Subject: Air gripper for our rental cells

Hello,

We rent robot cells that load lathes. The grippers get knocked about, are refitted by a new crew every few weeks, and often come back dirty. We need a three-jaw self-centring pneumatic gripper, size 50 (a 50 mm body), that holds round parts from outside or inside. We would take 500 a year.

At 6 bar it should grip with 270 N in all, 30 mm above the finger keys, and carry a 1.35 kg part by friction alone (coefficient 0.1, safety factor 2). Each jaw should travel 4.5 mm in 0.03 s and bear, at rest, 480 N along the gripper's axis, 15 N m of roll, and 12 N m each of pitch and yaw. Centring should repeat within 0.03 mm. Supply is 2 to 8 bar from the robot's valve, at -10 to 90 °C; IP40 is enough.

The wrist is small, so please stay under 45 mm from mounting face to key tops, and under 250 g without fingers.

It must fit what we own. The adapter plate takes three M3 screws on a 44.4 mm circle and two 4 mm dowels on the same circle, square to one screw. Air comes through M5 side fittings, or through the plate at two points 20.5 mm from the centre and 20.5 mm apart. Our magnetic switches slide into T-slots 6.3 mm wide, 5.1 mm at the mouth and 6.4 mm deep. Our fingers need a seat 7 h7 wide and 13 mm long, with a cross key 3 h7 by 1.5 mm, a lengthwise groove 3.5 H7 and two M3 threads 7 mm apart.

We are aiming at a works cost of €150, with any tooling paid off in two years. I take it you have the usual precision shop, with sheet metal, grinding, turning, milling and printing, and outside firms for castings, extrusions, mouldings, sintered parts, heat treatment and coatings.

Regards,
Fleet manager, robot cell rental

---

**What 270 N at the fingertips means**

The payload follows from the grip: 270 × 0.1 / 2 / 9.81 = 1.38 kg. Each jaw therefore holds 90 N, 30 mm above its key, which is 44 mm above the sole of the jaw. That lever tilts the jaw in its guide, and friction there eats grip. The drive needs a good margin over 270 N before the guides take their share.

Knocks set the other loads. A roll of 15 N m on one jaw is far harsher than the grip itself, so the guide is sized for abuse.

**One piston or three**

Three radial cylinders would be direct. At about 115 N each, to cover friction, they need 115 / 0.6 = 192 mm², or a 16 mm bore. But they don't move together, so they need a linking ring, and its play goes straight into the centring. A turning ring with cam slots links the jaws well, but a straight air stroke must first be turned into rotation.

One central piston with a three-lobed wedge does both jobs. Its lobes hook into the jaws, so it pushes them out and pulls them in, and all three share one motion.

The switch slots end at radius 18.6 mm. A 32 mm bore leaves 2.6 mm of wall behind them. With an 8 mm rod, closing at 6 bar gives π/4 × (32² − 8²) × 0.6 = 452 N; opening gives 483 N.

**Why the hooks slope at 40°**

With friction of 0.1 (5.7°), the hooks pass on 452 / tan(45.7°) = 441 N. Tilt, guides and seals then take their part. I estimate that 270 to 300 N remains, still to be tested.

A 50° slope passes on only 308 N, too little once the jaws tilt. A 30° slope gives more force, but the piston stroke grows from 5.55 to 8.0 mm. Cylinder and wedge chamber each grow by 2.5 mm, and the gripper reaches 45.5 mm, over the limit.

**A rod guide inside the piston**

Only 4 mm lies between the cylinder's roof and the jaw slots, too short to guide a rod and hold its seal. I hang a 14 mm boss from the roof into a dish in the piston. The guide becomes 9 mm long and shares its height with the piston. The boss's end is also the opening stop; the bottom cap is the closing stop.

The ground rod carries the piston. The piston's rim stays 0.11 mm a side off the bore, and only its O-ring touches.

**Jaws that survive a knock**

Ball guides would waste less grip, but knocks dent their tracks, and three sets strain the €150. Each jaw instead slides on a hardened steel foot, 12 × 8.4 mm, in a greased T-slot of the hard-anodised body, with 0.07 mm of play. The neck runs clear.

The worst case is an open jaw, with 12.2 mm of its sole still between the flanks. A yaw of 12 N m gives 6 × 12,000 / (7.8 × 12.2²) = 62 MPa there. A roll of 15 N m puts about 15,000 / 10.5 = 1,430 N on one body lip, 2.5 mm thick and loaded 1.2 mm from its root over 16 mm: 1,430 × 1.2 × 6 / (16 × 2.5²) = 103 MPa. Aluminium 7075-T6, with a yield near 500 MPa, takes that easily, and keeps the mass down where a steel body would not.

Jaws and wedge are 16MnCr5, case hardened, since both rub under load. At 8 bar each hook carries 603 / 3 / sin 40° = 313 N when closing. With the jaws open, the worse end, that rests on two wings, each overlapping by 1.55 mm over 5.9 mm: 17 MPa.

**Closing the cylinder**

An M4 screw holds the piston to the rod. Tightened to 2.5 N m it pulls about 2.5 / (0.2 × 0.004) = 3.1 kN, against 603 N from the air at 8 bar. Its thread starts 4 mm deep in the rod, so 7 mm of screw can stretch and keep the preload. A bonded seal under the head closes the leak path past the screw; its steel ring carries the clamp.

The bottom cap sits on a 33 mm circlip. Screws would need room in a wall already taken by slots, dowels and air drillings. At 8 bar the clip holds π/4 × 33² × 0.8 = 684 N. The cap's O-ring is squeezed at the mouth, springs into the clip groove and is squeezed again, so both places have a 20° lead-in.

**Two ways in for the air, none for cables**

Each M5 side port meets an upright drilling from an M3 port in the mounting face. The lower side port opens the jaws, the upper one closes them. Both pairs come shut: plugs with nylon washers in the sides, grub screws with sealant in the base. The crew opens the pair it needs. The plate holds the O-rings for the base ports.

Opening in 0.03 s sweeps 804 × 5.55 = 4,460 mm³, about 30 m/s through a 2.5 mm airway. There is no wiring inside. A ring magnet in the piston works the switches however the piston is turned, and their leads run down the slots.

**Five hundred a year, from bar**

An extruded body would bring its switch slots with it, but every bore, jaw slot and port would still be cut. Common die-casting alloys, rich in silicon, take a poor hard coat. So the body is turned and milled from bar, and its fits are cut 0.03 mm wide to leave room for the coat. Cylinder and rod guide are honed after it.

Wedge, piston, cap and cover are turned, with milling where needed. The jaws are milled from flat bar. Their closed T-grooves are finished soft, and 0.12 mm of hook play absorbs movement in hardening; grinding inside them would cost too much. The wedge's hook faces are open to a wheel and are ground. Seals, screws, circlip, magnet, label and the two check valves are bought.

**Dropping in the wedge**

The rod seal goes in first. The jaws slide in and wait 7.7 mm out. The wedge is pushed down from above; its lobes catch the grooves and draw the jaws shut. The cover follows.

From below come the piston with magnet and seal, its screw, the cap and the circlip. Port screws, plugs and label go on last. For service, circlip, cap and piston screw come out to free the piston and its seal. With the cover off as well, wedge and jaws come out.

**Check against the brief**

- Grip of 270 N and payload of 1.35 kg: to be tested; the estimate has no margin at its lower end, so the losses to tilt and seals must be worked out first.
- Travel of 4.5 mm a jaw: reached at nominal sizes only. Five stop sizes at ±0.04 mm can take 5 × 0.04 × tan 40° = 0.17 mm off, and hook play that grows by 0.08 mm in machining and hardening takes another 0.08 / cos 40° = 0.10 mm: missed at the limits, so the piston stroke must grow by 0.35 mm, and the room above the wedge with it, before release. The time of 0.03 s: to be tested with fingers on.
- Jaw loads: 15 N m roll and 12 N m yaw met at the stresses above, taken one at a time. The 480 N is met too, as it puts only 240 N on each lip. Pitch loads the ends of the lips: to be tested.
- Centring within 0.03 mm: to be tested. It can hold only for like strokes; a side load that changes direction shifts the centre by some hundredths more, through the rod's play.
- Pressure: at 8 bar the cylinder's thinnest side wall under pressure, where the switch slots pass the cap's seat, sees 0.8 × 16.5 / 2.1 = 6 MPa. The roof is 2 mm thick under the 7.3 mm wide arms of the wedge chamber, and bends there with about 0.5 × 0.8 × (7.3 / 2)² = 5 MPa. The cap is 1.35 mm thick under its 13 mm well, and sees about 0.75 × 0.8 × (6.5 / 1.35)² = 14 MPa. Met. Smooth motion at 2 bar: to be tested.
- -10 to 90 °C: nitrile seals and a 150 °C magnet grade are chosen for it, and the check valves still have to be; to be tested. IP40: to be tested.
- Height: met, 40.5 mm. Mass: met, 220 g. Body of 50 mm: met; plug heads stand 0.9 mm proud, and open jaws 4.5 mm.
- Plate, air, switch and finger interfaces: met.
- €150, with any tooling paid off over 1,000 grippers: not costed, still to be worked out. Bar stock without moulds, plain slides, soft-finished grooves and catalogue seals serve it; the two check valves in the box add to it.

On its own the gripper loses its grip when the air fails, as there is no spring or brake, and a falling part can hurt someone. So two piloted check valves, each with a hand vent, are to come in the box with every gripper; they aren't in the model yet. The crew fits one in each air line close to the gripper, piloted from the other line, whether the air comes through the side ports or the plate. One holds an outside grip, the other an inside one. They sit in the hoses, so they add nothing to the gripper's height or mass. The air they trap keeps the jaws loaded: before any work on gripper or fingers, the crew shuts off the supply, props the part so that it can't fall, vents both lines by hand and only then takes the part out. Before release, the pair must be tested for holding a part with the supply cut and for the 0.03 s stroke.

Some weak spots stay open. The slots have no wipers, so dirty returns need cleaning and grease; the buyer must say whether the crews can do that, or wipers must be added. The guide play can't be adjusted, so a wear limit for the jaws has to be set. Behind the circlip groove the switch slots leave only 1.25 mm of wall.

design.py (build123d, millimetres) builds the pieces and their assembly, and ends with product, the parts list, where each made piece names the folder of its shop programs. Its other words: bodies: what moves as one, the first standing still; joins: how the copies of a body hold; joints: a tree, each at 0 in the pose drawn; flexible: thin and springy; stops: copies that meet at the end of a range; loops: pins that close a linkage; order: each copy with the way it comes from, and how far; show: about six seconds of the product at work; stands: false if it is held, hung or bolted down; mounted: what a wall, door or bench holds; along: threaded on before the wire is fixed; part_of: the larger machine; yearly: how many are made in a year; spec: the ratings, loads, sizes and flows of such a product; aside: pushed off its place meanwhile; drives: what moves each axis; tools: tool points with their payload; tolerances: datums, sizes and fits that matter, by piece.

FILE: design.py
"""Three-jaw self-centring pneumatic gripper, size 50: a piston drives three base jaws through a wedge hook."""
import math

from build123d import *


# Angles run from the mounting hole between the sensor slots; heights from the mounting face.
BODY_D, BODY_H = 50, 37.5
BODY_R = BODY_D / 2
RIM_CHAMFER, EDGE_BREAK, HOLE_BREAK = 0.5, 0.3, 0.2
STANCE = 30
JAW_ANGLES = (180, 300, 60)
MOUNT_ANGLES = (0, 120, 240)
SECTORS = len(JAW_ANGLES)
M3, M3_PITCH, M3_DRILL, M3_CLEAR = 3, 0.5, 2.5, 3.4
M4, M4_PITCH, M4_DRILL, M4_CLEAR = 4, 0.7, 3.3, 4.3
M5, M5_PITCH, M5_DRILL = 5, 0.8, 4.2
DRILL_POINT = 140
# Hard anodising on body and piston grows outward by half its thickness, so it closes a bore or slot by COAT.
COAT = 0.03  # the body's fits are drawn as they are cut, that much wider than they finish

# Mounting face: three ISO 4762 M3 screws and two 4 m6 dowels (ISO 8734) of the adapter plate
MOUNT_R = 22.2
RECESS_W, RECESS_Z = 6, 23
BEVEL_R = 21.7  # a flat 45 degree bevel starts here at each recess
DOWEL_ANGLES, DOWEL_D, DOWEL_DEPTH = (90, 270), 4, 7  # H7
DOWEL_DRILL, DOWEL_DRILL_DEPTH = 3.8, 7.6  # room under the reamer

PLUNGER_R, PLUNGER_D = 15.5, 5.5
PLUNGER_DEPTH = 11
KEEPER_D, KEEPER_Z = 2, 32.5

# T-slots for two magnetic switches
SENSOR_ANGLES = (25, -25)
SENSOR_FLOOR_R, SENSOR_LIP_R = 18.6, 22.2
SENSOR_W, SENSOR_MOUTH = 6.3, 5.1

# Air: each M5 side port meets a riser from an M3 port in the mounting face
PORTS = {"open": (150, 9.5), "close": (210, 22.5)}  # angle, height
SPOT_D, SPOT_DEPTH = 8.6, 0.5
PORT_THREAD, PORT_DRILL_DEPTH = 5.2, 6.5  # from the spot face
RISER_R, BASE_PORT_THREAD = 20.5, 5
GRUB_L, GRUB_SUNK = 3, 0.5  # ISO 4026 M3 screws shut the base ports, below the mounting face
AIRWAY_D = 2.5
AIRWAY_END_R = 14  # the upper airway runs on as a channel in the roof

LABEL_ANGLE, LABEL_Z = 240, 11
LABEL_L, LABEL_H, LABEL_T = 25, 10, 0.2
LABEL_SEAT_H, LABEL_SEAT_ARC, LABEL_SEAT_RUNOUT_R = 14, 62, 8

# Jaw guide: the foot runs between floor, lips and flanks, and takes every load; the neck runs clear
JAW_STROKE = 4.5
SLOT_Z, SLOT_H = 26.5, 8.5
FOOT_W, NECK_W = 12, 7
GUIDE_PLAY = 0.07  # in width and height, after the coat; 0.04 to 0.1 at the limits
NECK_SIDE_GAP, COVER_GAP = 0.15, 0.3
SLOT_W, SLOT_NECK_W = FOOT_W + GUIDE_PLAY + COAT, NECK_W + 2 * NECK_SIDE_GAP
FOOT_H = SLOT_H - GUIDE_PLAY - COAT

# Base jaw: radii with the jaw closed, heights from its sole. Finger face: neck 7 h7, key 3 h7, groove 3.5 H7, two M3
JAW_END_R, SEAT_L = 25, 13
SEAT_H, KEY_H, KEY_W = 12.5, 1.5, 3
GROOVE_W = 3.5
NECK_IT7, KEY_IT7, GROOVE_IT7 = 0.015, 0.01, 0.012  # ISO 286; each is drawn and ground to the middle of its band
NECK_GROUND_W, KEY_GROUND_W, GROOVE_GROUND_W = NECK_W - NECK_IT7 / 2, KEY_W - KEY_IT7 / 2, GROOVE_W + GROOVE_IT7 / 2
KEY_RELIEF_W, KEY_RELIEF_DEPTH = 1.1, 0.2  # the wheel runs out here, so a square-edged finger lies on its seat
NECK_H = BODY_H - SLOT_Z - COVER_GAP  # passes under the cover
FINGER_HOLE_R, FINGER_THREAD, FINGER_DRILL_DEPTH = (15, 22), 5.5, 7
FINGER_SINK_D = 4.1  # a countersink over each thread scallops the seats
NOSE_R, NECK_START_R = 3.3, 6.6  # the neck's end stays under the cover with the jaw open
NOSE_LEAD, NECK_LEAD = 1, 0.8  # lead foot and neck into the slot
SEAT_MID_R = JAW_END_R - SEAT_L / 2

# Wedge hook: T-section lobes, measured square to their slope from the middle of the lobe's head
WEDGE_ANGLE = 40  # to the axis
HOOK_R = 12.5  # where the middle of the head crosses the slot floor, jaws closed; the T-groove then opens fully on top of the foot
HEAD_T, HEAD_W, WEB_W, LIP_T = 2.6, 6.6, 2.6, 2.4
HOOK_PLAY = 0.12  # the T-groove is finished soft and may move 0.05 in hardening
HOOK_SIDE_GAP, HOOK_MOUTH, LIP_GAP = 0.15, 3.5, 0.5  # the mouth also clears the wheel's run-out beside the web
WEDGE_D, WEDGE_H, WEDGE_FILLET = 27, 6.8, 3.5
LOBE_LEAD = 0.5  # round the foot of each lobe, leads it into its T-groove
GUIDE_D, ROD_PLAY = 8, 0.01  # the ground h6 rod has 0.01 to 0.034 in the coated and honed H7 guide
ROD_D, GUIDE_CUT_D = GUIDE_D - ROD_PLAY, GUIDE_D + COAT
ROD_LEAD, LEAD_ANGLE = 1, 20  # eases the rod through its seal and into the piston
RELIEF_D, RELIEF_R = 7.5, 0.5
ROD_FREE, ROD_THREAD, ROD_DRILL_DEPTH = 4, 10.5, 12  # the thread starts deep, so the screw has 7 to stretch in
WELL_D, WELL_Z, WELL_ARM_R, WELL_CORNER = 10, 24.5, 16, 3.2  # room for the lowered wedge
WELL_GAP = 0.3  # under the wedge, jaws closed
JAW_REACH = JAW_STROKE + HOOK_PLAY / math.cos(math.radians(WEDGE_ANGLE))  # the stroke under air, and the hook's backlash
PISTON_STROKE = JAW_REACH / math.tan(math.radians(WEDGE_ANGLE))

# Cylinder
BORE_D, ROOF_Z, ROOF_FILLET = 32, 22.5, 0.2
BOSS_D, BOSS_Z = 14, 15.5  # the rod guide hangs from the roof, and its end stops the piston
ROD_RING_CORD = 1.5  # O-ring on the rod
ROD_GROOVE_D, ROD_GROOVE_Z, ROD_GROOVE_W = 10.5, 17.5, 2
CAP_BORE_D, CAP_SEAT_Z, CONE_ANGLE = 33, 7.2, 30  # the cone stops the cap inward and leads the piston seal in
CLIP_Z, CLIP_GROOVE_D, CLIP_GROOVE_W = 2, 34.7, 1.3  # groove for DIN 472 33 x 1.2
CLIP_T, CLIP_B, CLIP_LUG, CLIP_HOLE, CLIP_GAP = 1.2, 3.3, 5.4, 2.5, 6.6
# The cap's seal is squeezed twice on its way in, at the mouth and again behind the circlip's groove: each has a lead-in to ISO 3601-2
SEAL_LEAD, SEAL_LEAD_ANGLE, SEAL_LEAD_FILLET = 0.4, 20, 1  # a side, against 0.3 of squeeze; rounded into the bore
SEAL_LEAD_L = SEAL_LEAD / math.tan(math.radians(SEAL_LEAD_ANGLE))
SEAL_LEAD_Z = (0, CLIP_Z + CLIP_GROOVE_W)
BORE_CUT_D, CAP_BORE_CUT_D = BORE_D + COAT, CAP_BORE_D + COAT
CONE_SLOPE = math.tan(math.radians(CONE_ANGLE))
CONE_TOP_Z = CAP_SEAT_Z + (CAP_BORE_D - BORE_D) / 2 / CONE_SLOPE

# Piston: heights from the screw's seat. The rod carries it, and only its seal touches the bore.
PISTON_PLAY, PISTON_DISC_T = 0.25, 6  # 0.11 a side after the coat, against 0.08 that the fits let it stray
STEM_D, STEM_H = 12, 2.7  # reaches into the cap's well
HUB_D, HUB_H = 19, 5.2  # its shoulder stops on the cap
DISH_D, DISH_Z = 15, 4.7  # takes the rod guide and stops on it
PILOT_D, PILOT_Z = GUIDE_D, 2  # H7, left bare of the coat; the rod's end seats on its floor
PISTON_RING_ID, PISTON_RING_CORD = 28.5, 2
PISTON_GROOVE_D, PISTON_GROOVE_W = 28.6, 2.65
MAGNET_OD, MAGNET_ID, MAGNET_T = 26, 20, 2  # a ring, so it works the switches however the piston is turned
MAGNET_POCKET_D, MAGNET_POCKET_DEPTH = 26.3, 2.2
PISTON_SCREW_L = 12
BONDED_SEAL_ID, BONDED_SEAL_OD, BONDED_SEAL_T = 4.5, 7, 1  # bonded seal M4: its steel ring carries the clamp
BONDED_SEAL_WEB, BONDED_SEAL_LIP = 5.4, 0.15  # inside of the steel ring, and how far the free lip stands out
PISTON_D = BORE_D - PISTON_PLAY
PISTON_H = HUB_H + PISTON_DISC_T
PISTON_GROOVE_Z = HUB_H + PISTON_DISC_T / 2
PISTON_Z = BOSS_Z - PISTON_STROKE - DISH_Z  # closed
ROD_Z = PISTON_Z + PILOT_Z
ROD_L = WELL_Z + WELL_GAP - ROD_Z

# Bottom cap: heights from the face that bears on the circlip
CAP_PLAY, CAP_END_PLAY = 0.08, 0.3  # the end play lets the circlip in; the air holds the cap on it
CAP_BOSS_D, CAP_BOSS_H = 20, 2.9
CAP_WELL_D, CAP_WELL_DEPTH = 13, 6.3  # takes the piston's stem and screw head
CAP_RING_ID, CAP_RING_CORD = 30.5, 1.5
CAP_GROOVE_D, CAP_GROOVE_W, CAP_GROOVE_Z = 30.6, 2, 2.5  # the whole groove lies in the plain bore, past the lead-in
CAP_D = CAP_BORE_D - CAP_PLAY
CAP_Z = CLIP_Z + CLIP_T
CAP_H = PISTON_Z + STEM_H - CAP_Z
CAP_CONE_Z = CAP_SEAT_Z + (CAP_BORE_CUT_D - CAP_D) / 2 / CONE_SLOPE - CAP_END_PLAY - CAP_Z
CAP_TOP_D = CAP_D - 2 * (CAP_H - CAP_CONE_Z) * CONE_SLOPE

# Cover and its DIN 7991 M3 screws
COVER_D, COVER_T, COVER_FLAT_R, COVER_CHAMFER = 26.5, 2, 11.5, 0.4
COVER_SCREW_R, COUNTERSINK_D = 9.5, 6
SCREW_HEAD_D, SCREW_KEY, SCREW_KEY_DEPTH = 5.6, 2, 1.6
SCREW_L, COVER_THREAD, COVER_DRILL_DEPTH = 8, 7, 8.5

# Blanking plugs for the M5 side ports
PLUG_HEAD_D, PLUG_HEAD_T, PLUG_MOUTH_D, PLUG_FUNNEL_D, PLUG_KEY = 8.4, 0.9, 3.4, 4.6, 2.5
PLUG_L, PLUG_KEY_DEPTH = 4, 3  # the usual stud of M5 air fittings; a longer one would shut the riser
PLUG_WASHER_ID, PLUG_WASHER_OD, PLUG_WASHER_T = 5.1, 8, 0.5

# Ratings
BAR, MAX_BAR, STROKE_SECONDS = 6, 8, 0.03
GRIP_NEWTONS, AXIAL_NEWTONS, PAYLOAD_KG = 270, 480, 1.35
ROLL_MOMENT, PITCH_MOMENT, YAW_MOMENT = 15, 12, 12  # N m on a jaw
FINGER_REACH = 30  # from the keys to the point of grip
CLOSING_AREA = math.pi / 4 * (BORE_D**2 - GUIDE_D**2)

BASE = (Align.CENTER, Align.CENTER, Align.MIN)
TOP = (Align.CENTER, Align.CENTER, Align.MAX)


def polar(radius, angle, z=0):
    return (radius * math.cos(math.radians(angle)), radius * math.sin(math.radians(angle)), z)


def side_plane(radius, angle, z=0):
    """Faces outward at that radius and angle, with its y along the gripper's axis."""
    return Plane(origin=polar(radius, angle, z), x_dir=polar(1, angle + 90), z_dir=polar(1, angle))


def hook_plane(angle, floor_z):
    """Square to a lobe's slope: x runs across the lobe, y outward through its head, z up the slope."""
    lean = math.radians(WEDGE_ANGLE)
    return Plane(origin=polar(HOOK_R, angle, floor_z), x_dir=polar(1, angle - 90), z_dir=polar(-math.sin(lean), angle, math.cos(lean)))


def point_length(d):
    return d / 2 / math.tan(math.radians(DRILL_POINT / 2))


def blind_hole(drill, drill_depth, d=None, depth=0, mouth=0):
    """A drilled hole down from z = 0 with its point; d and depth give a thread or reamed part, mouth its chamfer."""
    d = d or drill
    outline = [(0, 0), (d / 2 + mouth, 0)] + [(d / 2, -mouth)] * bool(mouth)
    outline += [(d / 2, -depth), (drill / 2, -depth)] * bool(depth)
    outline += [(drill / 2, -drill_depth), (0, -drill_depth - point_length(drill))]
    with BuildPart() as hole:
        with BuildSketch(Plane.XZ):
            Polygon(*outline, align=None)
        revolve(axis=Axis.Z)
    return hole.part


def make_body():
    cover_thread = blind_hole(M3_DRILL, COVER_DRILL_DEPTH, M3, COVER_THREAD, HOLE_BREAK)
    dowel_hole = blind_hole(DOWEL_DRILL, DOWEL_DRILL_DEPTH, DOWEL_D, DOWEL_DEPTH, HOLE_BREAK)
    plunger_seat = blind_hole(PLUNGER_D, PLUNGER_DEPTH, mouth=HOLE_BREAK)
    side_port = blind_hole(M5_DRILL, PORT_DRILL_DEPTH, M5, PORT_THREAD, HOLE_BREAK)
    airway = blind_hole(AIRWAY_D, BODY_R - AIRWAY_END_R)
    risers = {name: blind_hole(M3_DRILL, z - AIRWAY_D / 2, M3, BASE_PORT_THREAD, HOLE_BREAK) for name, (_, z) in PORTS.items()}
    seat_r = CAP_BORE_CUT_D / 2
    with BuildPart() as body:
        # turned shell: cap seat, cylinder, roof and rod guide
        with BuildSketch(Plane.XZ) as section:
            Polygon(
                (seat_r, 0), (BODY_R - EDGE_BREAK, 0), (BODY_R, EDGE_BREAK),
                (BODY_R, BODY_H - RIM_CHAMFER), (BODY_R - RIM_CHAMFER, BODY_H), (WELL_D / 2, BODY_H),
                (WELL_D / 2, WELL_Z), (GUIDE_CUT_D / 2 + EDGE_BREAK, WELL_Z), (GUIDE_CUT_D / 2, WELL_Z - EDGE_BREAK),
                (GUIDE_CUT_D / 2, BOSS_Z + EDGE_BREAK / CONE_SLOPE), (GUIDE_CUT_D / 2 + EDGE_BREAK, BOSS_Z),
                (BOSS_D / 2, BOSS_Z), (BOSS_D / 2, ROOF_Z), (BORE_CUT_D / 2, ROOF_Z),
                (BORE_CUT_D / 2, CONE_TOP_Z), (seat_r, CAP_SEAT_Z), align=None)
            fillet(section.vertices().sort_by_distance((BORE_D / 2, ROOF_Z, 0))[0], ROOF_FILLET)
            # lead-ins for the cap's seal
            for z in SEAL_LEAD_Z:
                Polygon((seat_r, z), (seat_r + SEAL_LEAD, z), (seat_r, z + SEAL_LEAD_L), align=None, mode=Mode.SUBTRACT)
                fillet(section.vertices().sort_by_distance((seat_r, z + SEAL_LEAD_L, 0))[0], SEAL_LEAD_FILLET)
        revolve(axis=Axis.Z)
        with Locations((0, 0, CLIP_Z)):
            Cylinder(CLIP_GROOVE_D / 2, CLIP_GROOVE_W, align=BASE, mode=Mode.SUBTRACT)
        with Locations((0, 0, ROD_GROOVE_Z)):
            Cylinder(ROD_GROOVE_D / 2, ROD_GROOVE_W, align=BASE, mode=Mode.SUBTRACT)

        # mounting recesses with broken edges, their bevels and screw holes
        with BuildSketch(Plane.XY.offset(RECESS_Z)):
            with PolarLocations(MOUNT_R + RECESS_W / 2, SECTORS):
                SlotCenterToCenter(RECESS_W, RECESS_W)
        extrude(amount=BODY_H, mode=Mode.SUBTRACT)
        with BuildSketch(Plane.XY.offset(BODY_H - EDGE_BREAK)):
            with PolarLocations(MOUNT_R + RECESS_W / 2, SECTORS):
                SlotCenterToCenter(RECESS_W, RECESS_W)
        extrude(amount=2 * EDGE_BREAK, taper=-45, mode=Mode.SUBTRACT)
        with PolarLocations(BEVEL_R, SECTORS):
            with Locations(Location((0, 0, BODY_H), (0, 45, 0))):
                Box(BODY_R, BODY_D, BODY_R / 2, align=BASE, mode=Mode.SUBTRACT)
        with PolarLocations(MOUNT_R, SECTORS):
            Hole(M3_CLEAR / 2)

        # jaw T-slots, and the arms of the wedge's well under them
        with BuildSketch(*[side_plane(0, angle, SLOT_Z) for angle in JAW_ANGLES]):
            Rectangle(SLOT_W, SLOT_H, align=(Align.CENTER, Align.MIN))
            Rectangle(SLOT_NECK_W, BODY_H, align=(Align.CENTER, Align.MIN))
            with Locations((0, SLOT_H)):  # the lips' edges clear the root of the jaw's neck
                Trapezoid(SLOT_NECK_W + 2 * EDGE_BREAK, EDGE_BREAK, 45, align=(Align.CENTER, Align.MIN))
            with Locations((0, BODY_H - SLOT_Z)):  # and their upper edges are broken
                Trapezoid(SLOT_NECK_W + 2 * HOLE_BREAK, HOLE_BREAK, 45, rotation=180, align=(Align.CENTER, Align.MIN))
        extrude(amount=BODY_D, mode=Mode.SUBTRACT)
        with BuildSketch(Plane.XY.offset(WELL_Z)):
            with PolarLocations(WELL_ARM_R / 2, SECTORS, JAW_ANGLES[0]):
                RectangleRounded(WELL_ARM_R, SLOT_NECK_W, WELL_CORNER)
        extrude(amount=SLOT_Z - WELL_Z, mode=Mode.SUBTRACT)

        # top face: cover threads, plunger seats and their cross holes
        with Locations(*[polar(COVER_SCREW_R, angle, BODY_H) for angle in MOUNT_ANGLES]):
            add(cover_thread, mode=Mode.SUBTRACT)
        with Locations(*[polar(PLUNGER_R, angle, BODY_H) for angle in MOUNT_ANGLES]):
            add(plunger_seat, mode=Mode.SUBTRACT)
        with BuildSketch(*[side_plane(PLUNGER_R, angle, KEEPER_Z) for angle in MOUNT_ANGLES]):
            Circle(KEEPER_D / 2)
        extrude(amount=MOUNT_R - PLUNGER_R, mode=Mode.SUBTRACT)

        # sensor slots, full height
        with BuildSketch():
            with Locations(*[Location(polar(SENSOR_FLOOR_R, angle), angle) for angle in SENSOR_ANGLES]):
                Rectangle(SENSOR_LIP_R - SENSOR_FLOOR_R, SENSOR_W, align=(Align.MIN, Align.CENTER))
                Rectangle(BODY_R / 2, SENSOR_MOUTH, align=(Align.MIN, Align.CENTER))
        extrude(amount=BODY_H, mode=Mode.SUBTRACT)

        # dowel holes
        with Locations(*[Location(polar(MOUNT_R, angle), (180, 0, 0)) for angle in DOWEL_ANGLES]):
            add(dowel_hole, mode=Mode.SUBTRACT)

        # air: spot face, M5 port, airway into the cylinder, riser from the M3 base port
        for name, (angle, z) in PORTS.items():
            with Locations(side_plane(BODY_R - SPOT_DEPTH, angle, z).location):
                Cylinder(SPOT_D / 2, 2 * SPOT_DEPTH, align=BASE, mode=Mode.SUBTRACT)
                add(side_port, mode=Mode.SUBTRACT)
            with Locations(side_plane(BODY_R, angle, z).location):
                add(airway, mode=Mode.SUBTRACT)
            with Locations(Location(polar(RISER_R, angle), (180, 0, 0))):
                add(risers[name], mode=Mode.SUBTRACT)

        # shallow seat for the label
        with BuildSketch(Plane.XY.offset(LABEL_Z)):
            with BuildLine(mode=Mode.PRIVATE) as sweep_line:
                CenterArc((0, 0), BODY_R - LABEL_T + LABEL_SEAT_RUNOUT_R, LABEL_ANGLE - LABEL_SEAT_ARC / 2, LABEL_SEAT_ARC)
            SlotArc(sweep_line.edge(), 2 * LABEL_SEAT_RUNOUT_R)
        extrude(amount=LABEL_SEAT_H / 2, both=True, mode=Mode.SUBTRACT)
    return body.part


def make_jaw():
    """Slides along +x; the origin is on the gripper's axis, level with the sole."""
    finger_thread = blind_hole(M3_DRILL, FINGER_DRILL_DEPTH, M3, FINGER_THREAD)
    groove_t = HEAD_T + HOOK_PLAY
    with BuildPart() as jaw:
        # foot, with its long edges broken to clear the slot's corners
        with BuildSketch(Plane.YZ.offset(NOSE_R)) as foot:
            Rectangle(FOOT_W, FOOT_H, align=(Align.CENTER, Align.MIN))
            chamfer(foot.vertices(), EDGE_BREAK)
        extrude(amount=JAW_END_R - NOSE_R)
        # neck, finger seat and cross key
        with BuildSketch(Plane.XZ) as side:
            with Locations((JAW_END_R, 0)):
                Rectangle(JAW_END_R - NECK_START_R, NECK_H, align=(Align.MAX, Align.MIN))
            with Locations((SEAT_MID_R, 0)):
                Rectangle(SEAT_L, SEAT_H, align=(Align.CENTER, Align.MIN))
                Rectangle(KEY_GROUND_W, SEAT_H + KEY_H, align=(Align.CENTER, Align.MIN))
            corners = side.vertices().group_by(Axis.Y)
            seat_ends = corners[-2].sort_by(Axis.X)
            chamfer([seat_ends[0], seat_ends[-1]], EDGE_BREAK)
            with Locations(*[(SEAT_MID_R + way * (KEY_GROUND_W + KEY_RELIEF_W) / 2, SEAT_H) for way in (1, -1)]):
                Rectangle(KEY_RELIEF_W, 2 * KEY_RELIEF_DEPTH, mode=Mode.SUBTRACT)
        extrude(amount=NECK_GROUND_W / 2, both=True)
        # lead-ins on the inner corners of foot and neck
        with BuildSketch():
            with Locations(*[(NOSE_R, way * FOOT_W / 2) for way in (1, -1)]):
                RegularPolygon(NOSE_LEAD, 4)
        extrude(amount=FOOT_H, mode=Mode.SUBTRACT)
        with BuildSketch(Plane.XY.offset(FOOT_H)):
            with Locations(*[(NECK_START_R, way * NECK_GROUND_W / 2) for way in (1, -1)]):
                RegularPolygon(NECK_LEAD, 4)
        extrude(amount=NECK_H, mode=Mode.SUBTRACT)
        # the lengthwise groove splits the key into two teeth, chamfered all round; finger threads
        with Locations((SEAT_MID_R, 0, NECK_H)):
            Box(SEAT_L, GROOVE_GROUND_W, SEAT_H, align=BASE, mode=Mode.SUBTRACT)
        chamfer(jaw.edges().group_by(Axis.Z)[-1], EDGE_BREAK)
        with Locations(*[(r, 0, NECK_H) for r in FINGER_HOLE_R]):
            add(finger_thread, mode=Mode.SUBTRACT)
        with Locations(*[(r, 0, SEAT_H) for r in FINGER_HOLE_R]):
            Cone(0, FINGER_SINK_D / 2, FINGER_SINK_D / 2, align=TOP, mode=Mode.SUBTRACT)
        # slanted nose and T-groove for the wedge's lobe
        with BuildSketch(hook_plane(0, 0)):
            Rectangle(HEAD_W + 2 * HOOK_SIDE_GAP, groove_t)
            Rectangle(HOOK_MOUTH, groove_t + LIP_T, align=(Align.CENTER, Align.MAX))
            with Locations((0, -groove_t / 2 - LIP_T)):
                Rectangle(2 * FOOT_W, FOOT_W, align=(Align.CENTER, Align.MAX))
        extrude(amount=JAW_END_R, both=True, mode=Mode.SUBTRACT)
    return jaw.part


def make_wedge():
    """Three lobes on the piston rod; the origin is the rod's end."""
    rod_thread = blind_hole(M4_DRILL, ROD_DRILL_DEPTH, M4, ROD_THREAD)
    screw_room = blind_hole(M4_CLEAR, ROD_FREE, mouth=HOLE_BREAK)
    with BuildPart() as wedge:
        # rod, with a lead-in cone and a round relief for the grinding wheel
        with BuildSketch(Plane.XZ):
            Polygon((0, 0), (ROD_D / 2 - ROD_LEAD * math.tan(math.radians(LEAD_ANGLE)), 0), (ROD_D / 2, ROD_LEAD),
                    (ROD_D / 2, ROD_L - RELIEF_R), (RELIEF_D / 2 + RELIEF_R, ROD_L - RELIEF_R), (RELIEF_D / 2 + RELIEF_R, ROD_L), (0, ROD_L), align=None)
            with Locations((RELIEF_D / 2 + RELIEF_R, ROD_L - RELIEF_R)):
                Circle(RELIEF_R, mode=Mode.SUBTRACT)
        revolve(axis=Axis.Z)
        # three-armed head
        with BuildSketch(Plane.XY.offset(ROD_L)) as star:
            with PolarLocations(0, SECTORS, JAW_ANGLES[0]):
                Rectangle(WEDGE_D, HEAD_W, align=(Align.MIN, Align.CENTER))
            fillet(star.vertices().sort_by_distance((0, 0, 0))[:SECTORS], WEDGE_FILLET)
            Circle(WEDGE_D / 2, mode=Mode.INTERSECT)
        extrude(amount=WEDGE_H)
        # lead-ins under the tip and the sides of each lobe
        with BuildSketch(Plane.XZ):
            with Locations((WEDGE_D / 2, ROD_L)):
                RegularPolygon(LOBE_LEAD, 4)
        revolve(axis=Axis.Z, mode=Mode.SUBTRACT)
        with BuildSketch(*[side_plane(HOOK_R - HEAD_T, angle, ROD_L) for angle in JAW_ANGLES]):
            with Locations(*[(way * HEAD_W / 2, 0) for way in (1, -1)]):
                RegularPolygon(LOBE_LEAD, 4)
        extrude(amount=WEDGE_D / 2, mode=Mode.SUBTRACT)
        # each lobe: its pushing back, and two grooves that leave the pulling wings
        for angle in JAW_ANGLES:
            with BuildSketch(hook_plane(angle, SLOT_Z - ROD_Z)):
                with Locations((0, HEAD_T / 2)):
                    Rectangle(FOOT_W, FOOT_W, align=(Align.CENTER, Align.MIN))
                with Locations(*[(way * (WEB_W + HEAD_W) / 2, -HEAD_T / 2) for way in (1, -1)]):
                    Rectangle(HEAD_W, LIP_T + LIP_GAP, align=(Align.CENTER, Align.MAX))
            extrude(amount=WEDGE_D / 2, both=True, mode=Mode.SUBTRACT)
        with Locations(Rot(180, 0, 0)):
            add(rod_thread, mode=Mode.SUBTRACT)
            add(screw_room, mode=Mode.SUBTRACT)
    return wedge.part


def make_piston():
    pocket_z = PISTON_H - MAGNET_POCKET_DEPTH
    with BuildPart() as piston:
        # stem, hub and disc outside; magnet pocket, dish and the rod's pilot inside
        with BuildSketch(Plane.XZ) as section:
            Polygon(
                (M4_CLEAR / 2, 0), (STEM_D / 2, 0), (STEM_D / 2, STEM_H), (HUB_D / 2, STEM_H), (HUB_D / 2, HUB_H),
                (PISTON_D / 2, HUB_H), (PISTON_D / 2, PISTON_H), (MAGNET_POCKET_D / 2, PISTON_H), (MAGNET_POCKET_D / 2, pocket_z),
                (DISH_D / 2, pocket_z), (DISH_D / 2, DISH_Z), (PILOT_D / 2, DISH_Z), (PILOT_D / 2, PILOT_Z),
                (M4_CLEAR / 2, PILOT_Z), align=None)
            chamfer(section.vertices().group_by(Axis.X)[-1], RIM_CHAMFER)
            mouths = [(STEM_D / 2, 0), (MAGNET_POCKET_D / 2, PISTON_H), (DISH_D / 2, pocket_z), (PILOT_D / 2, DISH_Z)]
            chamfer([section.vertices().sort_by_distance((*at, 0))[0] for at in mouths], EDGE_BREAK)
            with Locations((PISTON_GROOVE_D / 2, PISTON_GROOVE_Z)):
                Rectangle(PISTON_D, PISTON_GROOVE_W, align=(Align.MIN, Align.CENTER), mode=Mode.SUBTRACT)
        revolve(axis=Axis.Z)
    return piston.part


def make_bottom_cap():
    with BuildPart() as cap:
        with BuildSketch(Plane.XZ):
            Polygon(
                (0, -CAP_BOSS_H), (CAP_BOSS_D / 2 - EDGE_BREAK, -CAP_BOSS_H), (CAP_BOSS_D / 2, EDGE_BREAK - CAP_BOSS_H),
                (CAP_BOSS_D / 2, 0), (CAP_D / 2, 0), (CAP_D / 2, CAP_CONE_Z), (CAP_TOP_D / 2, CAP_H), (0, CAP_H), align=None)
            with Locations((CAP_GROOVE_D / 2, CAP_GROOVE_Z)):
                Rectangle(CAP_D, CAP_GROOVE_W, align=(Align.MIN, Align.CENTER), mode=Mode.SUBTRACT)
        revolve(axis=Axis.Z)
        with Locations((0, 0, CAP_H)):
            Cylinder(CAP_WELL_D / 2, CAP_WELL_DEPTH, align=TOP, mode=Mode.SUBTRACT)
    return cap.part


def make_cover():
    with BuildPart() as cover:
        with BuildSketch():
            Circle(COVER_D / 2)
            with PolarLocations(COVER_FLAT_R, SECTORS, JAW_ANGLES[0]):
                Rectangle(COVER_D, COVER_D, align=(Align.MIN, Align.CENTER), mode=Mode.SUBTRACT)
        extrude(amount=COVER_T)
        chamfer(cover.edges().group_by(Axis.Z)[-1], COVER_CHAMFER)
        with Locations(*[polar(COVER_SCREW_R, angle, COVER_T) for angle in MOUNT_ANGLES]):
            CounterSinkHole(M3_CLEAR / 2, COUNTERSINK_D / 2, counter_sink_angle=90)
    return cover.part


# Bought parts


def make_cover_screw():
    rim = (COUNTERSINK_D - SCREW_HEAD_D) / 2
    with BuildPart() as screw:
        with BuildSketch(Plane.XZ):
            Polygon((0, 0), (SCREW_HEAD_D / 2, 0), (SCREW_HEAD_D / 2, -rim), (M3 / 2, -(COUNTERSINK_D - M3) / 2),
                    (M3 / 2, EDGE_BREAK - SCREW_L), (M3 / 2 - EDGE_BREAK, -SCREW_L), (0, -SCREW_L), align=None)
        revolve(axis=Axis.Z)
        with BuildSketch():
            RegularPolygon(SCREW_KEY / 2, 6, major_radius=False)
        extrude(amount=-SCREW_KEY_DEPTH, mode=Mode.SUBTRACT)
    return screw.part


def make_piston_screw():
    head_d, head_h, rim, crown_d, key, key_depth = 7.6, 2.2, 0.4, 3.1, 2.5, 1.3  # ISO 7380 M4
    with BuildPart() as screw:
        with BuildSketch(Plane.XZ):
            with BuildLine():
                Polyline((crown_d / 2, head_h), (0, head_h), (0, -PISTON_SCREW_L), (M4 / 2 - EDGE_BREAK, -PISTON_SCREW_L),
                         (M4 / 2, EDGE_BREAK - PISTON_SCREW_L), (M4 / 2, 0), (head_d / 2, 0), (head_d / 2, rim))
                RadiusArc((crown_d / 2, head_h), (head_d / 2, rim), 0.6 * head_d)
            make_face()
        revolve(axis=Axis.Z)
        with BuildSketch(Plane.XY.offset(head_h)):
            RegularPolygon(key / 2, 6, major_radius=False)
        extrude(amount=-key_depth, mode=Mode.SUBTRACT)
    return screw.part


def make_bonded_seal_lip():
    """Free, so it stands into screw head and piston by its squeeze."""
    r, w, t, lip = BONDED_SEAL_ID / 2, BONDED_SEAL_WEB / 2, BONDED_SEAL_T, BONDED_SEAL_LIP
    with BuildPart() as rubber:
        with BuildSketch(Plane.XZ):  # highest near the bore, sloping to the steel
            Polygon((r, 0.3 * t), (r + (w - r) / 4, -lip), (r + (w - r) / 2, -lip), (w, 0),
                    (w, t), (r + (w - r) / 2, t + lip), (r + (w - r) / 4, t + lip), (r, 0.7 * t), align=None)
        revolve(axis=Axis.Z)
    return rubber.part


def make_grub_screw():
    key, key_depth = 1.5, 1.2  # ISO 4026 M3
    with BuildPart() as screw:
        Cylinder(M3 / 2, GRUB_L, align=TOP)
        chamfer(screw.edges().group_by(Axis.Z)[0], EDGE_BREAK)
        with BuildSketch():
            RegularPolygon(key / 2, 6, major_radius=False)
        extrude(amount=-key_depth, mode=Mode.SUBTRACT)
    return screw.part


def make_port_plug():
    with BuildPart() as plug:
        Cylinder(PLUG_HEAD_D / 2, PLUG_HEAD_T, align=BASE)
        fillet(plug.edges().group_by(Axis.Z)[-1], EDGE_BREAK)
        Cylinder(M5 / 2, PLUG_L, align=TOP)
        chamfer(plug.edges().group_by(Axis.Z)[0], RIM_CHAMFER)
        with Locations((0, 0, PLUG_HEAD_T)):
            CounterSinkHole(PLUG_MOUTH_D / 2, PLUG_FUNNEL_D / 2, PLUG_HEAD_T, 90)
        with BuildSketch(Plane.XY.offset(PLUG_HEAD_T)):
            RegularPolygon(PLUG_KEY / 2, 6, major_radius=False)
        extrude(amount=-PLUG_KEY_DEPTH, mode=Mode.SUBTRACT)
    return plug.part


def make_washer(inner, outer, thickness):
    with BuildPart() as washer:
        Cylinder(outer / 2, thickness, align=BASE)
        Hole(inner / 2)
    return washer.part


def make_o_ring(inner, cord):
    """Round as it is sold, so it stands into the bore by its squeeze."""
    with BuildPart() as ring:
        Torus((inner + cord) / 2, cord / 2)
    return ring.part


def make_magnet():
    with BuildPart() as magnet:
        Cylinder(MAGNET_OD / 2, MAGNET_T, align=BASE)
        Hole(MAGNET_ID / 2)
        fillet(magnet.edges().filter_by(GeomType.CIRCLE), EDGE_BREAK)
    return magnet.part


def make_circlip():
    """Sprung into its groove, with the gap at -y."""
    outer = CLIP_GROOVE_D / 2
    reach, across = outer - CLIP_LUG + CLIP_HOLE, CLIP_GAP / 2 + CLIP_HOLE
    turn = math.asin(across / reach)
    with BuildPart() as ring:
        with BuildSketch() as flat:
            Circle(outer + CLIP_B)
            with Locations((0, -0.2 * CLIP_B)):
                Circle(outer - 0.8 * CLIP_B, mode=Mode.SUBTRACT)  # the ring thins toward its lugs
            with Locations(Rot(0, 0, math.degrees(turn))):
                with Locations((-CLIP_GAP / 4, -outer)):
                    Rectangle(2 * CLIP_HOLE + CLIP_GAP / 2, 2 * CLIP_LUG)
            mirror(about=Plane.YZ)
            Circle(outer, mode=Mode.INTERSECT)
            Rectangle(CLIP_GAP, 2 * outer, align=(Align.CENTER, Align.MAX), mode=Mode.SUBTRACT)
            fillet(flat.vertices(), 0.2 * CLIP_B)
            with Locations(*[(way * across, -reach * math.cos(turn)) for way in (-1, 1)]):
                Circle(CLIP_HOLE / 2, mode=Mode.SUBTRACT)  # for the pliers
        extrude(amount=CLIP_T)
    return ring.part


def make_label():
    """Round-ended film as it lies on the body, facing +x."""
    chord = BODY_D * math.sin(LABEL_L / BODY_D)
    with BuildPart() as label:
        with BuildSketch():
            Circle(BODY_R)
            Circle(BODY_R - LABEL_T, mode=Mode.SUBTRACT)
        extrude(amount=LABEL_H, both=True)
        with BuildSketch(Plane.YZ):
            SlotOverall(chord, LABEL_H)
        extrude(amount=BODY_D, mode=Mode.INTERSECT)
    return label.part

if __name__ == "__main__":
    stance, upside_down = Rot(0, 0, STANCE), Rot(180, 0, 0)
    jaw, cover_screw, grub_screw, plug = make_jaw(), make_cover_screw(), make_grub_screw(), make_port_plug()
    plug_washer = make_washer(PLUG_WASHER_ID, PLUG_WASHER_OD, PLUG_WASHER_T)
    spot_faces = [stance * side_plane(BODY_R - SPOT_DEPTH, angle, z).location for angle, z in PORTS.values()]
    under_piston = Pos(0, 0, PISTON_Z - BONDED_SEAL_T)
    assembly = Compound(children=[
        stance * make_body(),  # Body-1
        *[stance * Location((0, 0, SLOT_Z), angle) * jaw for angle in JAW_ANGLES],  # Base jaw
        stance * Pos(0, 0, ROD_Z) * make_wedge(),  # Wedge-1
        stance * Pos(0, 0, PISTON_Z) * make_piston(),  # Piston-1
        Pos(0, 0, PISTON_Z + PISTON_GROOVE_Z) * make_o_ring(PISTON_RING_ID, PISTON_RING_CORD),  # Piston seal-1
        Pos(0, 0, PISTON_Z + PISTON_H - MAGNET_POCKET_DEPTH) * make_magnet(),  # Magnet-1
        under_piston * make_washer(BONDED_SEAL_WEB, BONDED_SEAL_OD, BONDED_SEAL_T),  # Bonded seal ring-1
        under_piston * make_bonded_seal_lip(),  # Bonded seal lip-1
        under_piston * upside_down * make_piston_screw(),  # Piston screw, thread lock-1
        Pos(0, 0, ROD_GROOVE_Z + ROD_GROOVE_W / 2) * make_o_ring(GUIDE_D, ROD_RING_CORD),  # Rod seal-1
        Pos(0, 0, CAP_Z) * make_bottom_cap(),  # Bottom cap-1
        Pos(0, 0, CAP_Z + CAP_GROOVE_Z) * make_o_ring(CAP_RING_ID, CAP_RING_CORD),  # Cap seal-1
        Pos(0, 0, CLIP_Z) * make_circlip(),  # Circlip-1
        stance * Pos(0, 0, BODY_H) * make_cover(),  # Cover-1
        *[stance * Pos(polar(COVER_SCREW_R, angle, BODY_H + COVER_T)) * cover_screw for angle in MOUNT_ANGLES],  # Cover screw, thread lock
        *[face * plug_washer for face in spot_faces],  # Plug sealing washer
        *[face * Pos(0, 0, PLUG_WASHER_T) * plug for face in spot_faces],  # Port plug
        *[stance * Pos(polar(RISER_R, angle, GRUB_SUNK)) * upside_down * grub_screw for angle, _ in PORTS.values()],  # Base port screw, thread sealant
        stance * Location((0, 0, LABEL_Z), LABEL_ANGLE) * make_label(),  # Label-1
    ])


def placed(radius, angle, z=0):
    """A point or direction of the gripper in the product's frame."""
    return list(polar(radius, angle + STANCE, z))


def in_slot(angle, radius, across, z):
    """A point of the body in that jaw's slot."""
    return list(Vector(polar(radius, angle, z)) + Vector(polar(across, angle + 90)))


def on_hook(angle, floor_z, across, outward, up):
    """A point measured from the middle of a lobe's head, square to its slope."""
    return list(hook_plane(angle, floor_z).from_local_coords((across, outward, up)))


def on_key(way):
    """A point on the outer (1) or inner (-1) flank of a jaw's key."""
    return (SEAT_MID_R + way * KEY_GROUND_W / 2, (NECK_W + GROOVE_W) / 4, SEAT_H + KEY_H / 2)


def thread(male, d, pitch, start, end):
    return {"male": male, "d": d, "pitch": pitch, "from": list(start), "to": list(end)}


JAWS = {f"jaw {k}": (f"Base jaw-{k}", angle) for k, angle in enumerate(JAW_ANGLES, 1)}
UP, DOWN = [0, 0, 1], [0, 0, -1]
GUIDE_BAND, GROUND_BAND, STACK_BAND = 0.012, 0.005, 0.04  # plus or minus: milled and ground sliding faces, and faces that set a gap
JAW_DRAW = 7.7  # the jaws stand this far out to take the lobes; anywhere from 7 to 8.4 will do
BONDED_SEAL = f"bonded seal M4, {BONDED_SEAL_ID} x {BONDED_SEAL_OD} x {BONDED_SEAL_T}, nitrile, self-centring"

product = {
    "name": "Three-jaw self-centring pneumatic gripper, size 50",
    "yearly": 500,
    "part_of": "robot arm",
    "stands": False,
    "mounted": ["Body-1"],  # on an adapter plate, with the user's screws, dowels and port seals
    "pieces": {
        "Body": {"folder": "body", "material": "aluminium 7075-T6", "finish": "#7a6a3e hard anodised aluminium", "threads": [
            *[thread(False, M3, M3_PITCH, polar(COVER_SCREW_R, a, BODY_H), polar(COVER_SCREW_R, a, BODY_H - COVER_THREAD)) for a in MOUNT_ANGLES],
            *[thread(False, M3, M3_PITCH, polar(RISER_R, a), polar(RISER_R, a, BASE_PORT_THREAD)) for a, _ in PORTS.values()],
            *[thread(False, M5, M5_PITCH, polar(BODY_R - SPOT_DEPTH, a, z), polar(BODY_R - SPOT_DEPTH - PORT_THREAD, a, z)) for a, z in PORTS.values()]]},
        "Base jaw": {"folder": "base_jaw", "material": "case-hardening steel 16MnCr5", "finish": "ground steel"},
        "Wedge": {"folder": "wedge", "material": "case-hardening steel 16MnCr5", "finish": "ground steel"},
        "Piston": {"folder": "piston", "material": "aluminium 7075-T6", "finish": "grey hard anodised aluminium"},
        "Bottom cap": {"folder": "bottom_cap", "material": "aluminium 6061-T6", "finish": "#7a6a3e anodised aluminium"},
        "Cover": {"folder": "cover", "material": "aluminium 6061-T6", "finish": "#1d2332 anodised aluminium"},
        "Cover screw, thread lock": {"bought": "countersunk hexagon socket screw DIN 7991 M3x8, A2-70", "material": "stainless steel 304", "finish": "stainless steel",
                                     "grams": 0.5, "threads": [thread(True, M3, M3_PITCH, (0, 0, -(COUNTERSINK_D - M3) / 2), (0, 0, -SCREW_L))]},
        "Piston screw, thread lock": {"bought": f"ISO7380 M4x{PISTON_SCREW_L}"},  # class 10.9, tightened to 2.5 N m: 3.1 kN, and 2.1 kN once settled
        "Bonded seal ring": {"bought": BONDED_SEAL, "material": "zinc steel", "finish": "zinc steel", "grams": 0.12},
        "Bonded seal lip": {"bought": BONDED_SEAL, "material": "rubber NBR", "finish": "black rubber", "grams": 0.01},
        "Piston seal": {"bought": f"ORING {PISTON_RING_ID}x{PISTON_RING_CORD}", "material": "rubber NBR"},
        "Cap seal": {"bought": f"ORING {CAP_RING_ID}x{CAP_RING_CORD}", "material": "rubber NBR"},
        "Rod seal": {"bought": f"ORING {GUIDE_D}x{ROD_RING_CORD}", "material": "rubber NBR"},
        "Magnet": {"bought": f"ring magnet {MAGNET_OD} x {MAGNET_ID} x {MAGNET_T}, magnetised along, neodymium N35SH for 150 C", "material": "neodymium magnet",
                   "finish": "nickel", "grams": 3.2},
        "Circlip": {"bought": "bore circlip DIN 472 33 x 1.2, groove 34.7 x 1.3", "material": "spring steel", "finish": "blackened spring steel", "grams": 2.4, "flexible": True},
        # Both pairs of ports come shut. For hoses the user takes out the M5 plugs; to feed through his adapter plate,
        # which holds the two 3 x 1 O-rings, he takes out the M3 screws instead. Cured anaerobic sealant seals and holds them.
        "Base port screw, thread sealant": {"bought": f"ISO4026 M3x{GRUB_L}"},
        "Port plug": {"bought": "blanking screw plug M5, nickel-plated brass, hexagon socket 2.5", "material": "brass C360", "finish": "nickel",
                      "grams": 0.8, "threads": [thread(True, M5, M5_PITCH, (0, 0, 0), (0, 0, -PLUG_L))]},
        "Plug sealing washer": {"bought": "flat sealing ring 5 x 8 x 0.5, nylon, for M5", "material": "PA6", "finish": "white plastic", "grams": 0.02},
        "Label": {"bought": "self-adhesive polyester label 25 x 10, round ends", "material": "PET", "finish": "#5585d0 plastic", "grams": 0.06},
    },
    "bodies": {
        "body": ["Body-1"],
        "piston": ["Piston-1", "Wedge-1", "Piston seal-1", "Magnet-1", "Bonded seal ring-1", "Bonded seal lip-1", "Piston screw, thread lock-1"],
        **{name: [copy] for name, (copy, _) in JAWS.items()},
    },
    "joins": [["Magnet-1", "Piston-1", "glue"], ["Label-1", "Body-1", "glue"]],
    "joints": [
        {"name": "piston", "type": "slide", "on": "body", "moves": "piston", "at": [0, 0, ROOF_Z], "axis": UP, "range": [0, PISTON_STROKE]},
        *[{"name": name, "type": "slide", "on": "body", "moves": name, "at": placed(SEAT_MID_R, angle, SLOT_Z + SLOT_H / 2),
           "axis": placed(1, angle), "range": [0, JAW_REACH]} for name, (_, angle) in JAWS.items()],
    ],
    "stops": [
        {"joint": "piston", "at": 0, "between": ["Piston-1", "Bottom cap-1"]},
        {"joint": "piston", "at": PISTON_STROKE, "between": ["Piston-1", "Body-1"]},
    ],
    "loops": [{"type": "slot", "between": [name, "piston"], "at": placed(HOOK_R - JAW_STROKE / 2, angle, SLOT_Z + PISTON_STROKE / 2), "axis": placed(1, angle + 90),
               "along": placed(-math.sin(math.radians(WEDGE_ANGLE)), angle, math.cos(math.radians(WEDGE_ANGLE)))} for name, (_, angle) in JAWS.items()],
    # Supply: air at 2 to 8 bar from the robot's 5/2 valve; the lower port opens, the upper one closes. There are no wires:
    # the ring magnet works the user's 24 V switches in the side slots. The grip is lost when the air is cut.
    # The body is the cylinder. The forces are those of closing at 6 and 8 bar; opening gives 7 % more, and the seals' friction is left out
    "drives": [{"joint": "piston", "by": ["Body-1", "Piston-1"], "rated": round(CLOSING_AREA * BAR / 10), "peak": round(CLOSING_AREA * MAX_BAR / 10),
                "speed": round(PISTON_STROKE / STROKE_SECONDS), "brake": False}],
    "tools": [{"on": "Base jaw-1", "at": placed(SEAT_MID_R, JAW_ANGLES[0], SLOT_Z + SEAT_H), "payload_kg": PAYLOAD_KG}],
    # Slots, hooks, rod, bore and seals are greased as they go in.
    "order": [
        {"put": ["Body-1"]},
        {"put": ["Rod seal-1"], "from": DOWN, "travel": 30},  # squeezed oval, it slides up the guide's lead-in and springs into its groove
        *[{"put": [copy], "from": placed(1, angle), "travel": 25} for copy, angle in JAWS.values()],
        # The jaws are left JAW_DRAW out, free to slide. The wedge is pushed straight down, any of its three ways round:
        # its lobes drop into the open T-grooves, land on the lips and draw the jaws shut as it goes home.
        {"put": ["Wedge-1"], "from": UP, "travel": 35, "aside": {copy: placed(JAW_DRAW, angle) for copy, angle in JAWS.values()}},
        {"put": ["Cover-1"], "from": UP, "travel": 10},
        {"put": [f"Cover screw, thread lock-{k}" for k in (1, 2, 3)], "from": UP, "travel": 15},
        {"group": "piston", "steps": [
            {"put": ["Piston-1"]},
            {"put": ["Magnet-1"], "from": UP, "travel": 8},
            {"put": ["Piston seal-1"], "from": UP, "travel": 8}]},
        {"put": ["@piston"], "from": DOWN, "travel": 25},
        {"group": "screw", "steps": [  # the seal holds itself on the shank
            {"put": ["Piston screw, thread lock-1"]},
            {"put": ["Bonded seal ring-1", "Bonded seal lip-1"], "from": UP, "travel": 15}]},
        {"put": ["@screw"], "from": DOWN, "travel": 20},
        {"group": "cap", "steps": [{"put": ["Bottom cap-1"]}, {"put": ["Cap seal-1"], "from": UP, "travel": 8}]},
        {"put": ["@cap"], "from": DOWN, "travel": 15},  # its greased seal rides in on the two lead-ins
        {"put": ["Circlip-1"], "from": DOWN, "travel": 10},  # drawn together with pliers
        {"put": [f"Base port screw, thread sealant-{k}" for k in (1, 2)], "from": DOWN, "travel": 10},
        *[{"put": [f"{piece}-{k}"], "from": placed(1, angle), "travel": 10}
          for k, (angle, _) in enumerate(PORTS.values(), 1) for piece in ("Plug sealing washer", "Port plug")],
        {"put": ["Label-1"], "from": placed(1, LABEL_ANGLE), "travel": 10},
    ],
    "show": [
        {"move": {"piston": PISTON_STROKE}, "seconds": 1.5},
        {"move": {"piston": 0}, "seconds": 1.5},
        {"move": {"piston": PISTON_STROKE}, "seconds": 0.6},
        {"move": {"piston": PISTON_STROKE / 3}, "seconds": 0.6},
        {"move": {"piston": PISTON_STROKE}, "seconds": 0.8},
        {"move": {"piston": 0}, "seconds": 1},
    ],
    # Bands lie on the sizes as drawn, before the coat: the body's three bores finish at 32 H7, 33 H7 and 8 H7.
    "tolerances": {
        "Body": {"general": "ISO 2768-mK", "datums": [polar(MOUNT_R, 60), polar(BORE_CUT_D / 2, 0, BOSS_Z), polar(MOUNT_R, DOWEL_ANGLES[0], DOWEL_DEPTH / 2)], "features": [
            *[{"at": polar(MOUNT_R, angle, DOWEL_DEPTH / 2), "size": "H7", "position": 0.04} for angle in DOWEL_ANGLES],
            {"at": polar(BORE_CUT_D / 2, 0, BOSS_Z), "size": "H7", "ra": 0.4},
            {"at": polar(GUIDE_CUT_D / 2, 0, ROOF_Z), "size": "H7", "position": 0.03, "ra": 0.4},
            {"at": polar(ROD_GROOVE_D / 2, 0, ROD_GROOVE_Z + ROD_GROOVE_W / 2), "size": "H9"},
            {"at": polar(CAP_BORE_CUT_D / 2, 0, CAP_Z + CAP_GROOVE_Z), "size": "H7"},
            *[{"at": at, "place": STACK_BAND} for at in (
                polar((CAP_BORE_D + CLIP_GROOVE_D) / 4, 0, CLIP_Z), polar((GUIDE_D + BOSS_D) / 4, 0, BOSS_Z), polar(BORE_D / 3, 0, ROOF_Z),
                polar(WELL_ARM_R / 2, JAW_ANGLES[0], WELL_Z), polar(SEAT_MID_R, DOWEL_ANGLES[0], BODY_H))],
            {"at": polar(MOUNT_R, JAW_ANGLES[0], SLOT_Z), "place": GUIDE_BAND},  # the three floors are one face, and so are the undersides of a sector's two lips
            *[{"at": in_slot(angle, SEAT_MID_R, across, z), "place": GUIDE_BAND} for angle in JAW_ANGLES
              for across, z in (((FOOT_W + NECK_W) / 4, SLOT_Z + SLOT_H), (SLOT_W / 2, SLOT_Z + SLOT_H / 2), (-SLOT_W / 2, SLOT_Z + SLOT_H / 2))],
            *[{"at": in_slot(angle, SEAT_MID_R, way * SLOT_NECK_W / 2, BODY_H - 1), "place": STACK_BAND} for angle in JAW_ANGLES for way in (1, -1)]]},
        "Base jaw": {"general": "ISO 2768-mK", "datums": [(SEAT_MID_R, 0, 0), (SEAT_MID_R, -FOOT_W / 2, FOOT_H / 2), on_key(-1)], "features": [
            {"at": (SEAT_MID_R, FOOT_W / 2, FOOT_H / 2), "place": GROUND_BAND},
            *[{"at": (SEAT_MID_R, way * (FOOT_W + NECK_W) / 4, FOOT_H), "place": GROUND_BAND} for way in (1, -1)],
            {"at": (COVER_FLAT_R - 1, 0, NECK_H), "place": STACK_BAND},
            {"at": (JAW_END_R - 1, (NECK_W + GROOVE_W) / 4, SEAT_H), "place": STACK_BAND},
            *[{"at": on_hook(0, 0, (HOOK_MOUTH + HEAD_W) / 4, way * (HEAD_T + HOOK_PLAY) / 2, WEDGE_H / 2), "place": GUIDE_BAND} for way in (1, -1)],
            *[{"at": on_hook(0, 0, way * (HEAD_W / 2 + HOOK_SIDE_GAP), 0, WEDGE_H / 2), "place": STACK_BAND} for way in (1, -1)],
            # a quarter of IT7 each way on each face makes 7 h7 and 3.5 H7; the key's 3 h7 is measured from its inner flank
            *[{"at": (SEAT_MID_R, way * NECK_GROUND_W / 2, NECK_H), "place": NECK_IT7 / 4} for way in (1, -1)],
            *[{"at": (SEAT_MID_R, way * GROOVE_GROUND_W / 2, SEAT_H), "place": GROOVE_IT7 / 4} for way in (1, -1)],
            {"at": on_key(1), "place": KEY_IT7 / 2}]},
        "Wedge": {"general": "ISO 2768-mK", "datums": [((M4 + ROD_D) / 4, 0, 0), (ROD_D / 2, 0, ROD_L / 2)], "features": [
            {"at": (ROD_D / 2, 0, ROD_L / 2), "size": "h6", "ra": 0.2},
            *[{"at": at, "place": STACK_BAND} for at in (polar(WELL_ARM_R / 2, JAW_ANGLES[0], ROD_L), (0, 0, ROD_L + WEDGE_H))],
            *[{"at": on_hook(angle, SLOT_Z - ROD_Z, across, outward, WEDGE_H / 2), "place": band} for angle in JAW_ANGLES for way in (1, -1)
              for across, outward, band in (((HOOK_MOUTH + HEAD_W) / 4, way * HEAD_T / 2, GROUND_BAND), (way * HEAD_W / 2, 0, STACK_BAND))]]},
        "Piston": {"general": "ISO 2768-mK", "datums": [((M4_CLEAR + PILOT_D) / 4, 0, PILOT_Z), (PILOT_D / 2, 0, PILOT_Z + 1)], "features": [
            {"at": (PILOT_D / 2, 0, PILOT_Z + 1), "size": "H7"},
            {"at": (PISTON_D / 2, 0, HUB_H + 1), "size": "h8", "position": 0.02},
            {"at": (PISTON_GROOVE_D / 2, 0, PISTON_GROOVE_Z), "size": "h9"},
            *[{"at": at, "place": STACK_BAND} for at in (
                (STEM_D / 3, 0, 0), ((STEM_D + HUB_D) / 4, 0, STEM_H), ((PILOT_D + DISH_D) / 4, 0, DISH_Z), ((MAGNET_POCKET_D + PISTON_D) / 4, 0, PISTON_H))]]},
        "Bottom cap": {"general": "ISO 2768-mK", "datums": [(CAP_D / 3, 0, CAP_H), (CAP_D / 2, 0, CAP_GROOVE_Z / 4)], "features": [
            {"at": (CAP_D / 2, 0, CAP_GROOVE_Z / 4), "size": "h8"},
            {"at": (CAP_GROOVE_D / 2, 0, CAP_GROOVE_Z), "size": "h9"},
            *[{"at": at, "place": STACK_BAND} for at in (((CAP_BOSS_D + CAP_D) / 4, 0, 0), (CAP_WELL_D / 4, 0, CAP_H - CAP_WELL_DEPTH))]]},
    },
    "spec": {
        "grams": 220,
        "size": [None, None, SLOT_Z + SEAT_H + KEY_H],
        "ip": 40,
        "celsius": [-10, 90],
        "mates": [["Body-1", "M5"], ["Body-1", "M3"], ["Body-1", f"PCD {2 * MOUNT_R}"], ["Base jaw-1", "M3"]],
        "work": [{"drive": "piston", "by": "fluid", "out": "jaw 1", "travel": JAW_STROKE, "newtons": GRIP_NEWTONS, "rated": round(CLOSING_AREA * BAR / 10)}],
        "loads": [
            {"in": "Body-1", "bar": MAX_BAR},
            {"on": "Base jaw-1", "newtons": AXIAL_NEWTONS, "way": UP, "at": placed(SEAT_MID_R, JAW_ANGLES[0], SLOT_Z + SEAT_H)},
            *[{"on": copy, "newtons": round(1000 * moment / FINGER_REACH), "way": placed(1, angle + turn), "at": placed(SEAT_MID_R, angle, SLOT_Z + SEAT_H + KEY_H + FINGER_REACH)}
              for (copy, angle), moment, turn in zip(list(JAWS.values())[1:], (ROLL_MOMENT, PITCH_MOMENT), (90, 0))],
            {"on": "Base jaw-1", "newtons": round(1000 * YAW_MOMENT / FINGER_REACH), "way": placed(1, JAW_ANGLES[0] + 90),
             "at": placed(SEAT_MID_R + FINGER_REACH, JAW_ANGLES[0], SLOT_Z + SEAT_H)}],
        # From behind the plug of each side port, and the screw of each base port, to its chamber
        "flows": [{"of": "air", "bar": MAX_BAR, "in": mouth, "out": placed(BORE_D / 2 - 3, 0, z), "bore": 1.5}
                  for (angle, port_z), z in zip(PORTS.values(), (PISTON_Z + (STEM_H + HUB_H) / 2, ROOF_Z - 2))
                  for mouth in (placed(RISER_R - 1, angle, port_z), placed(RISER_R, angle, BASE_PORT_THREAD))],
    },
}
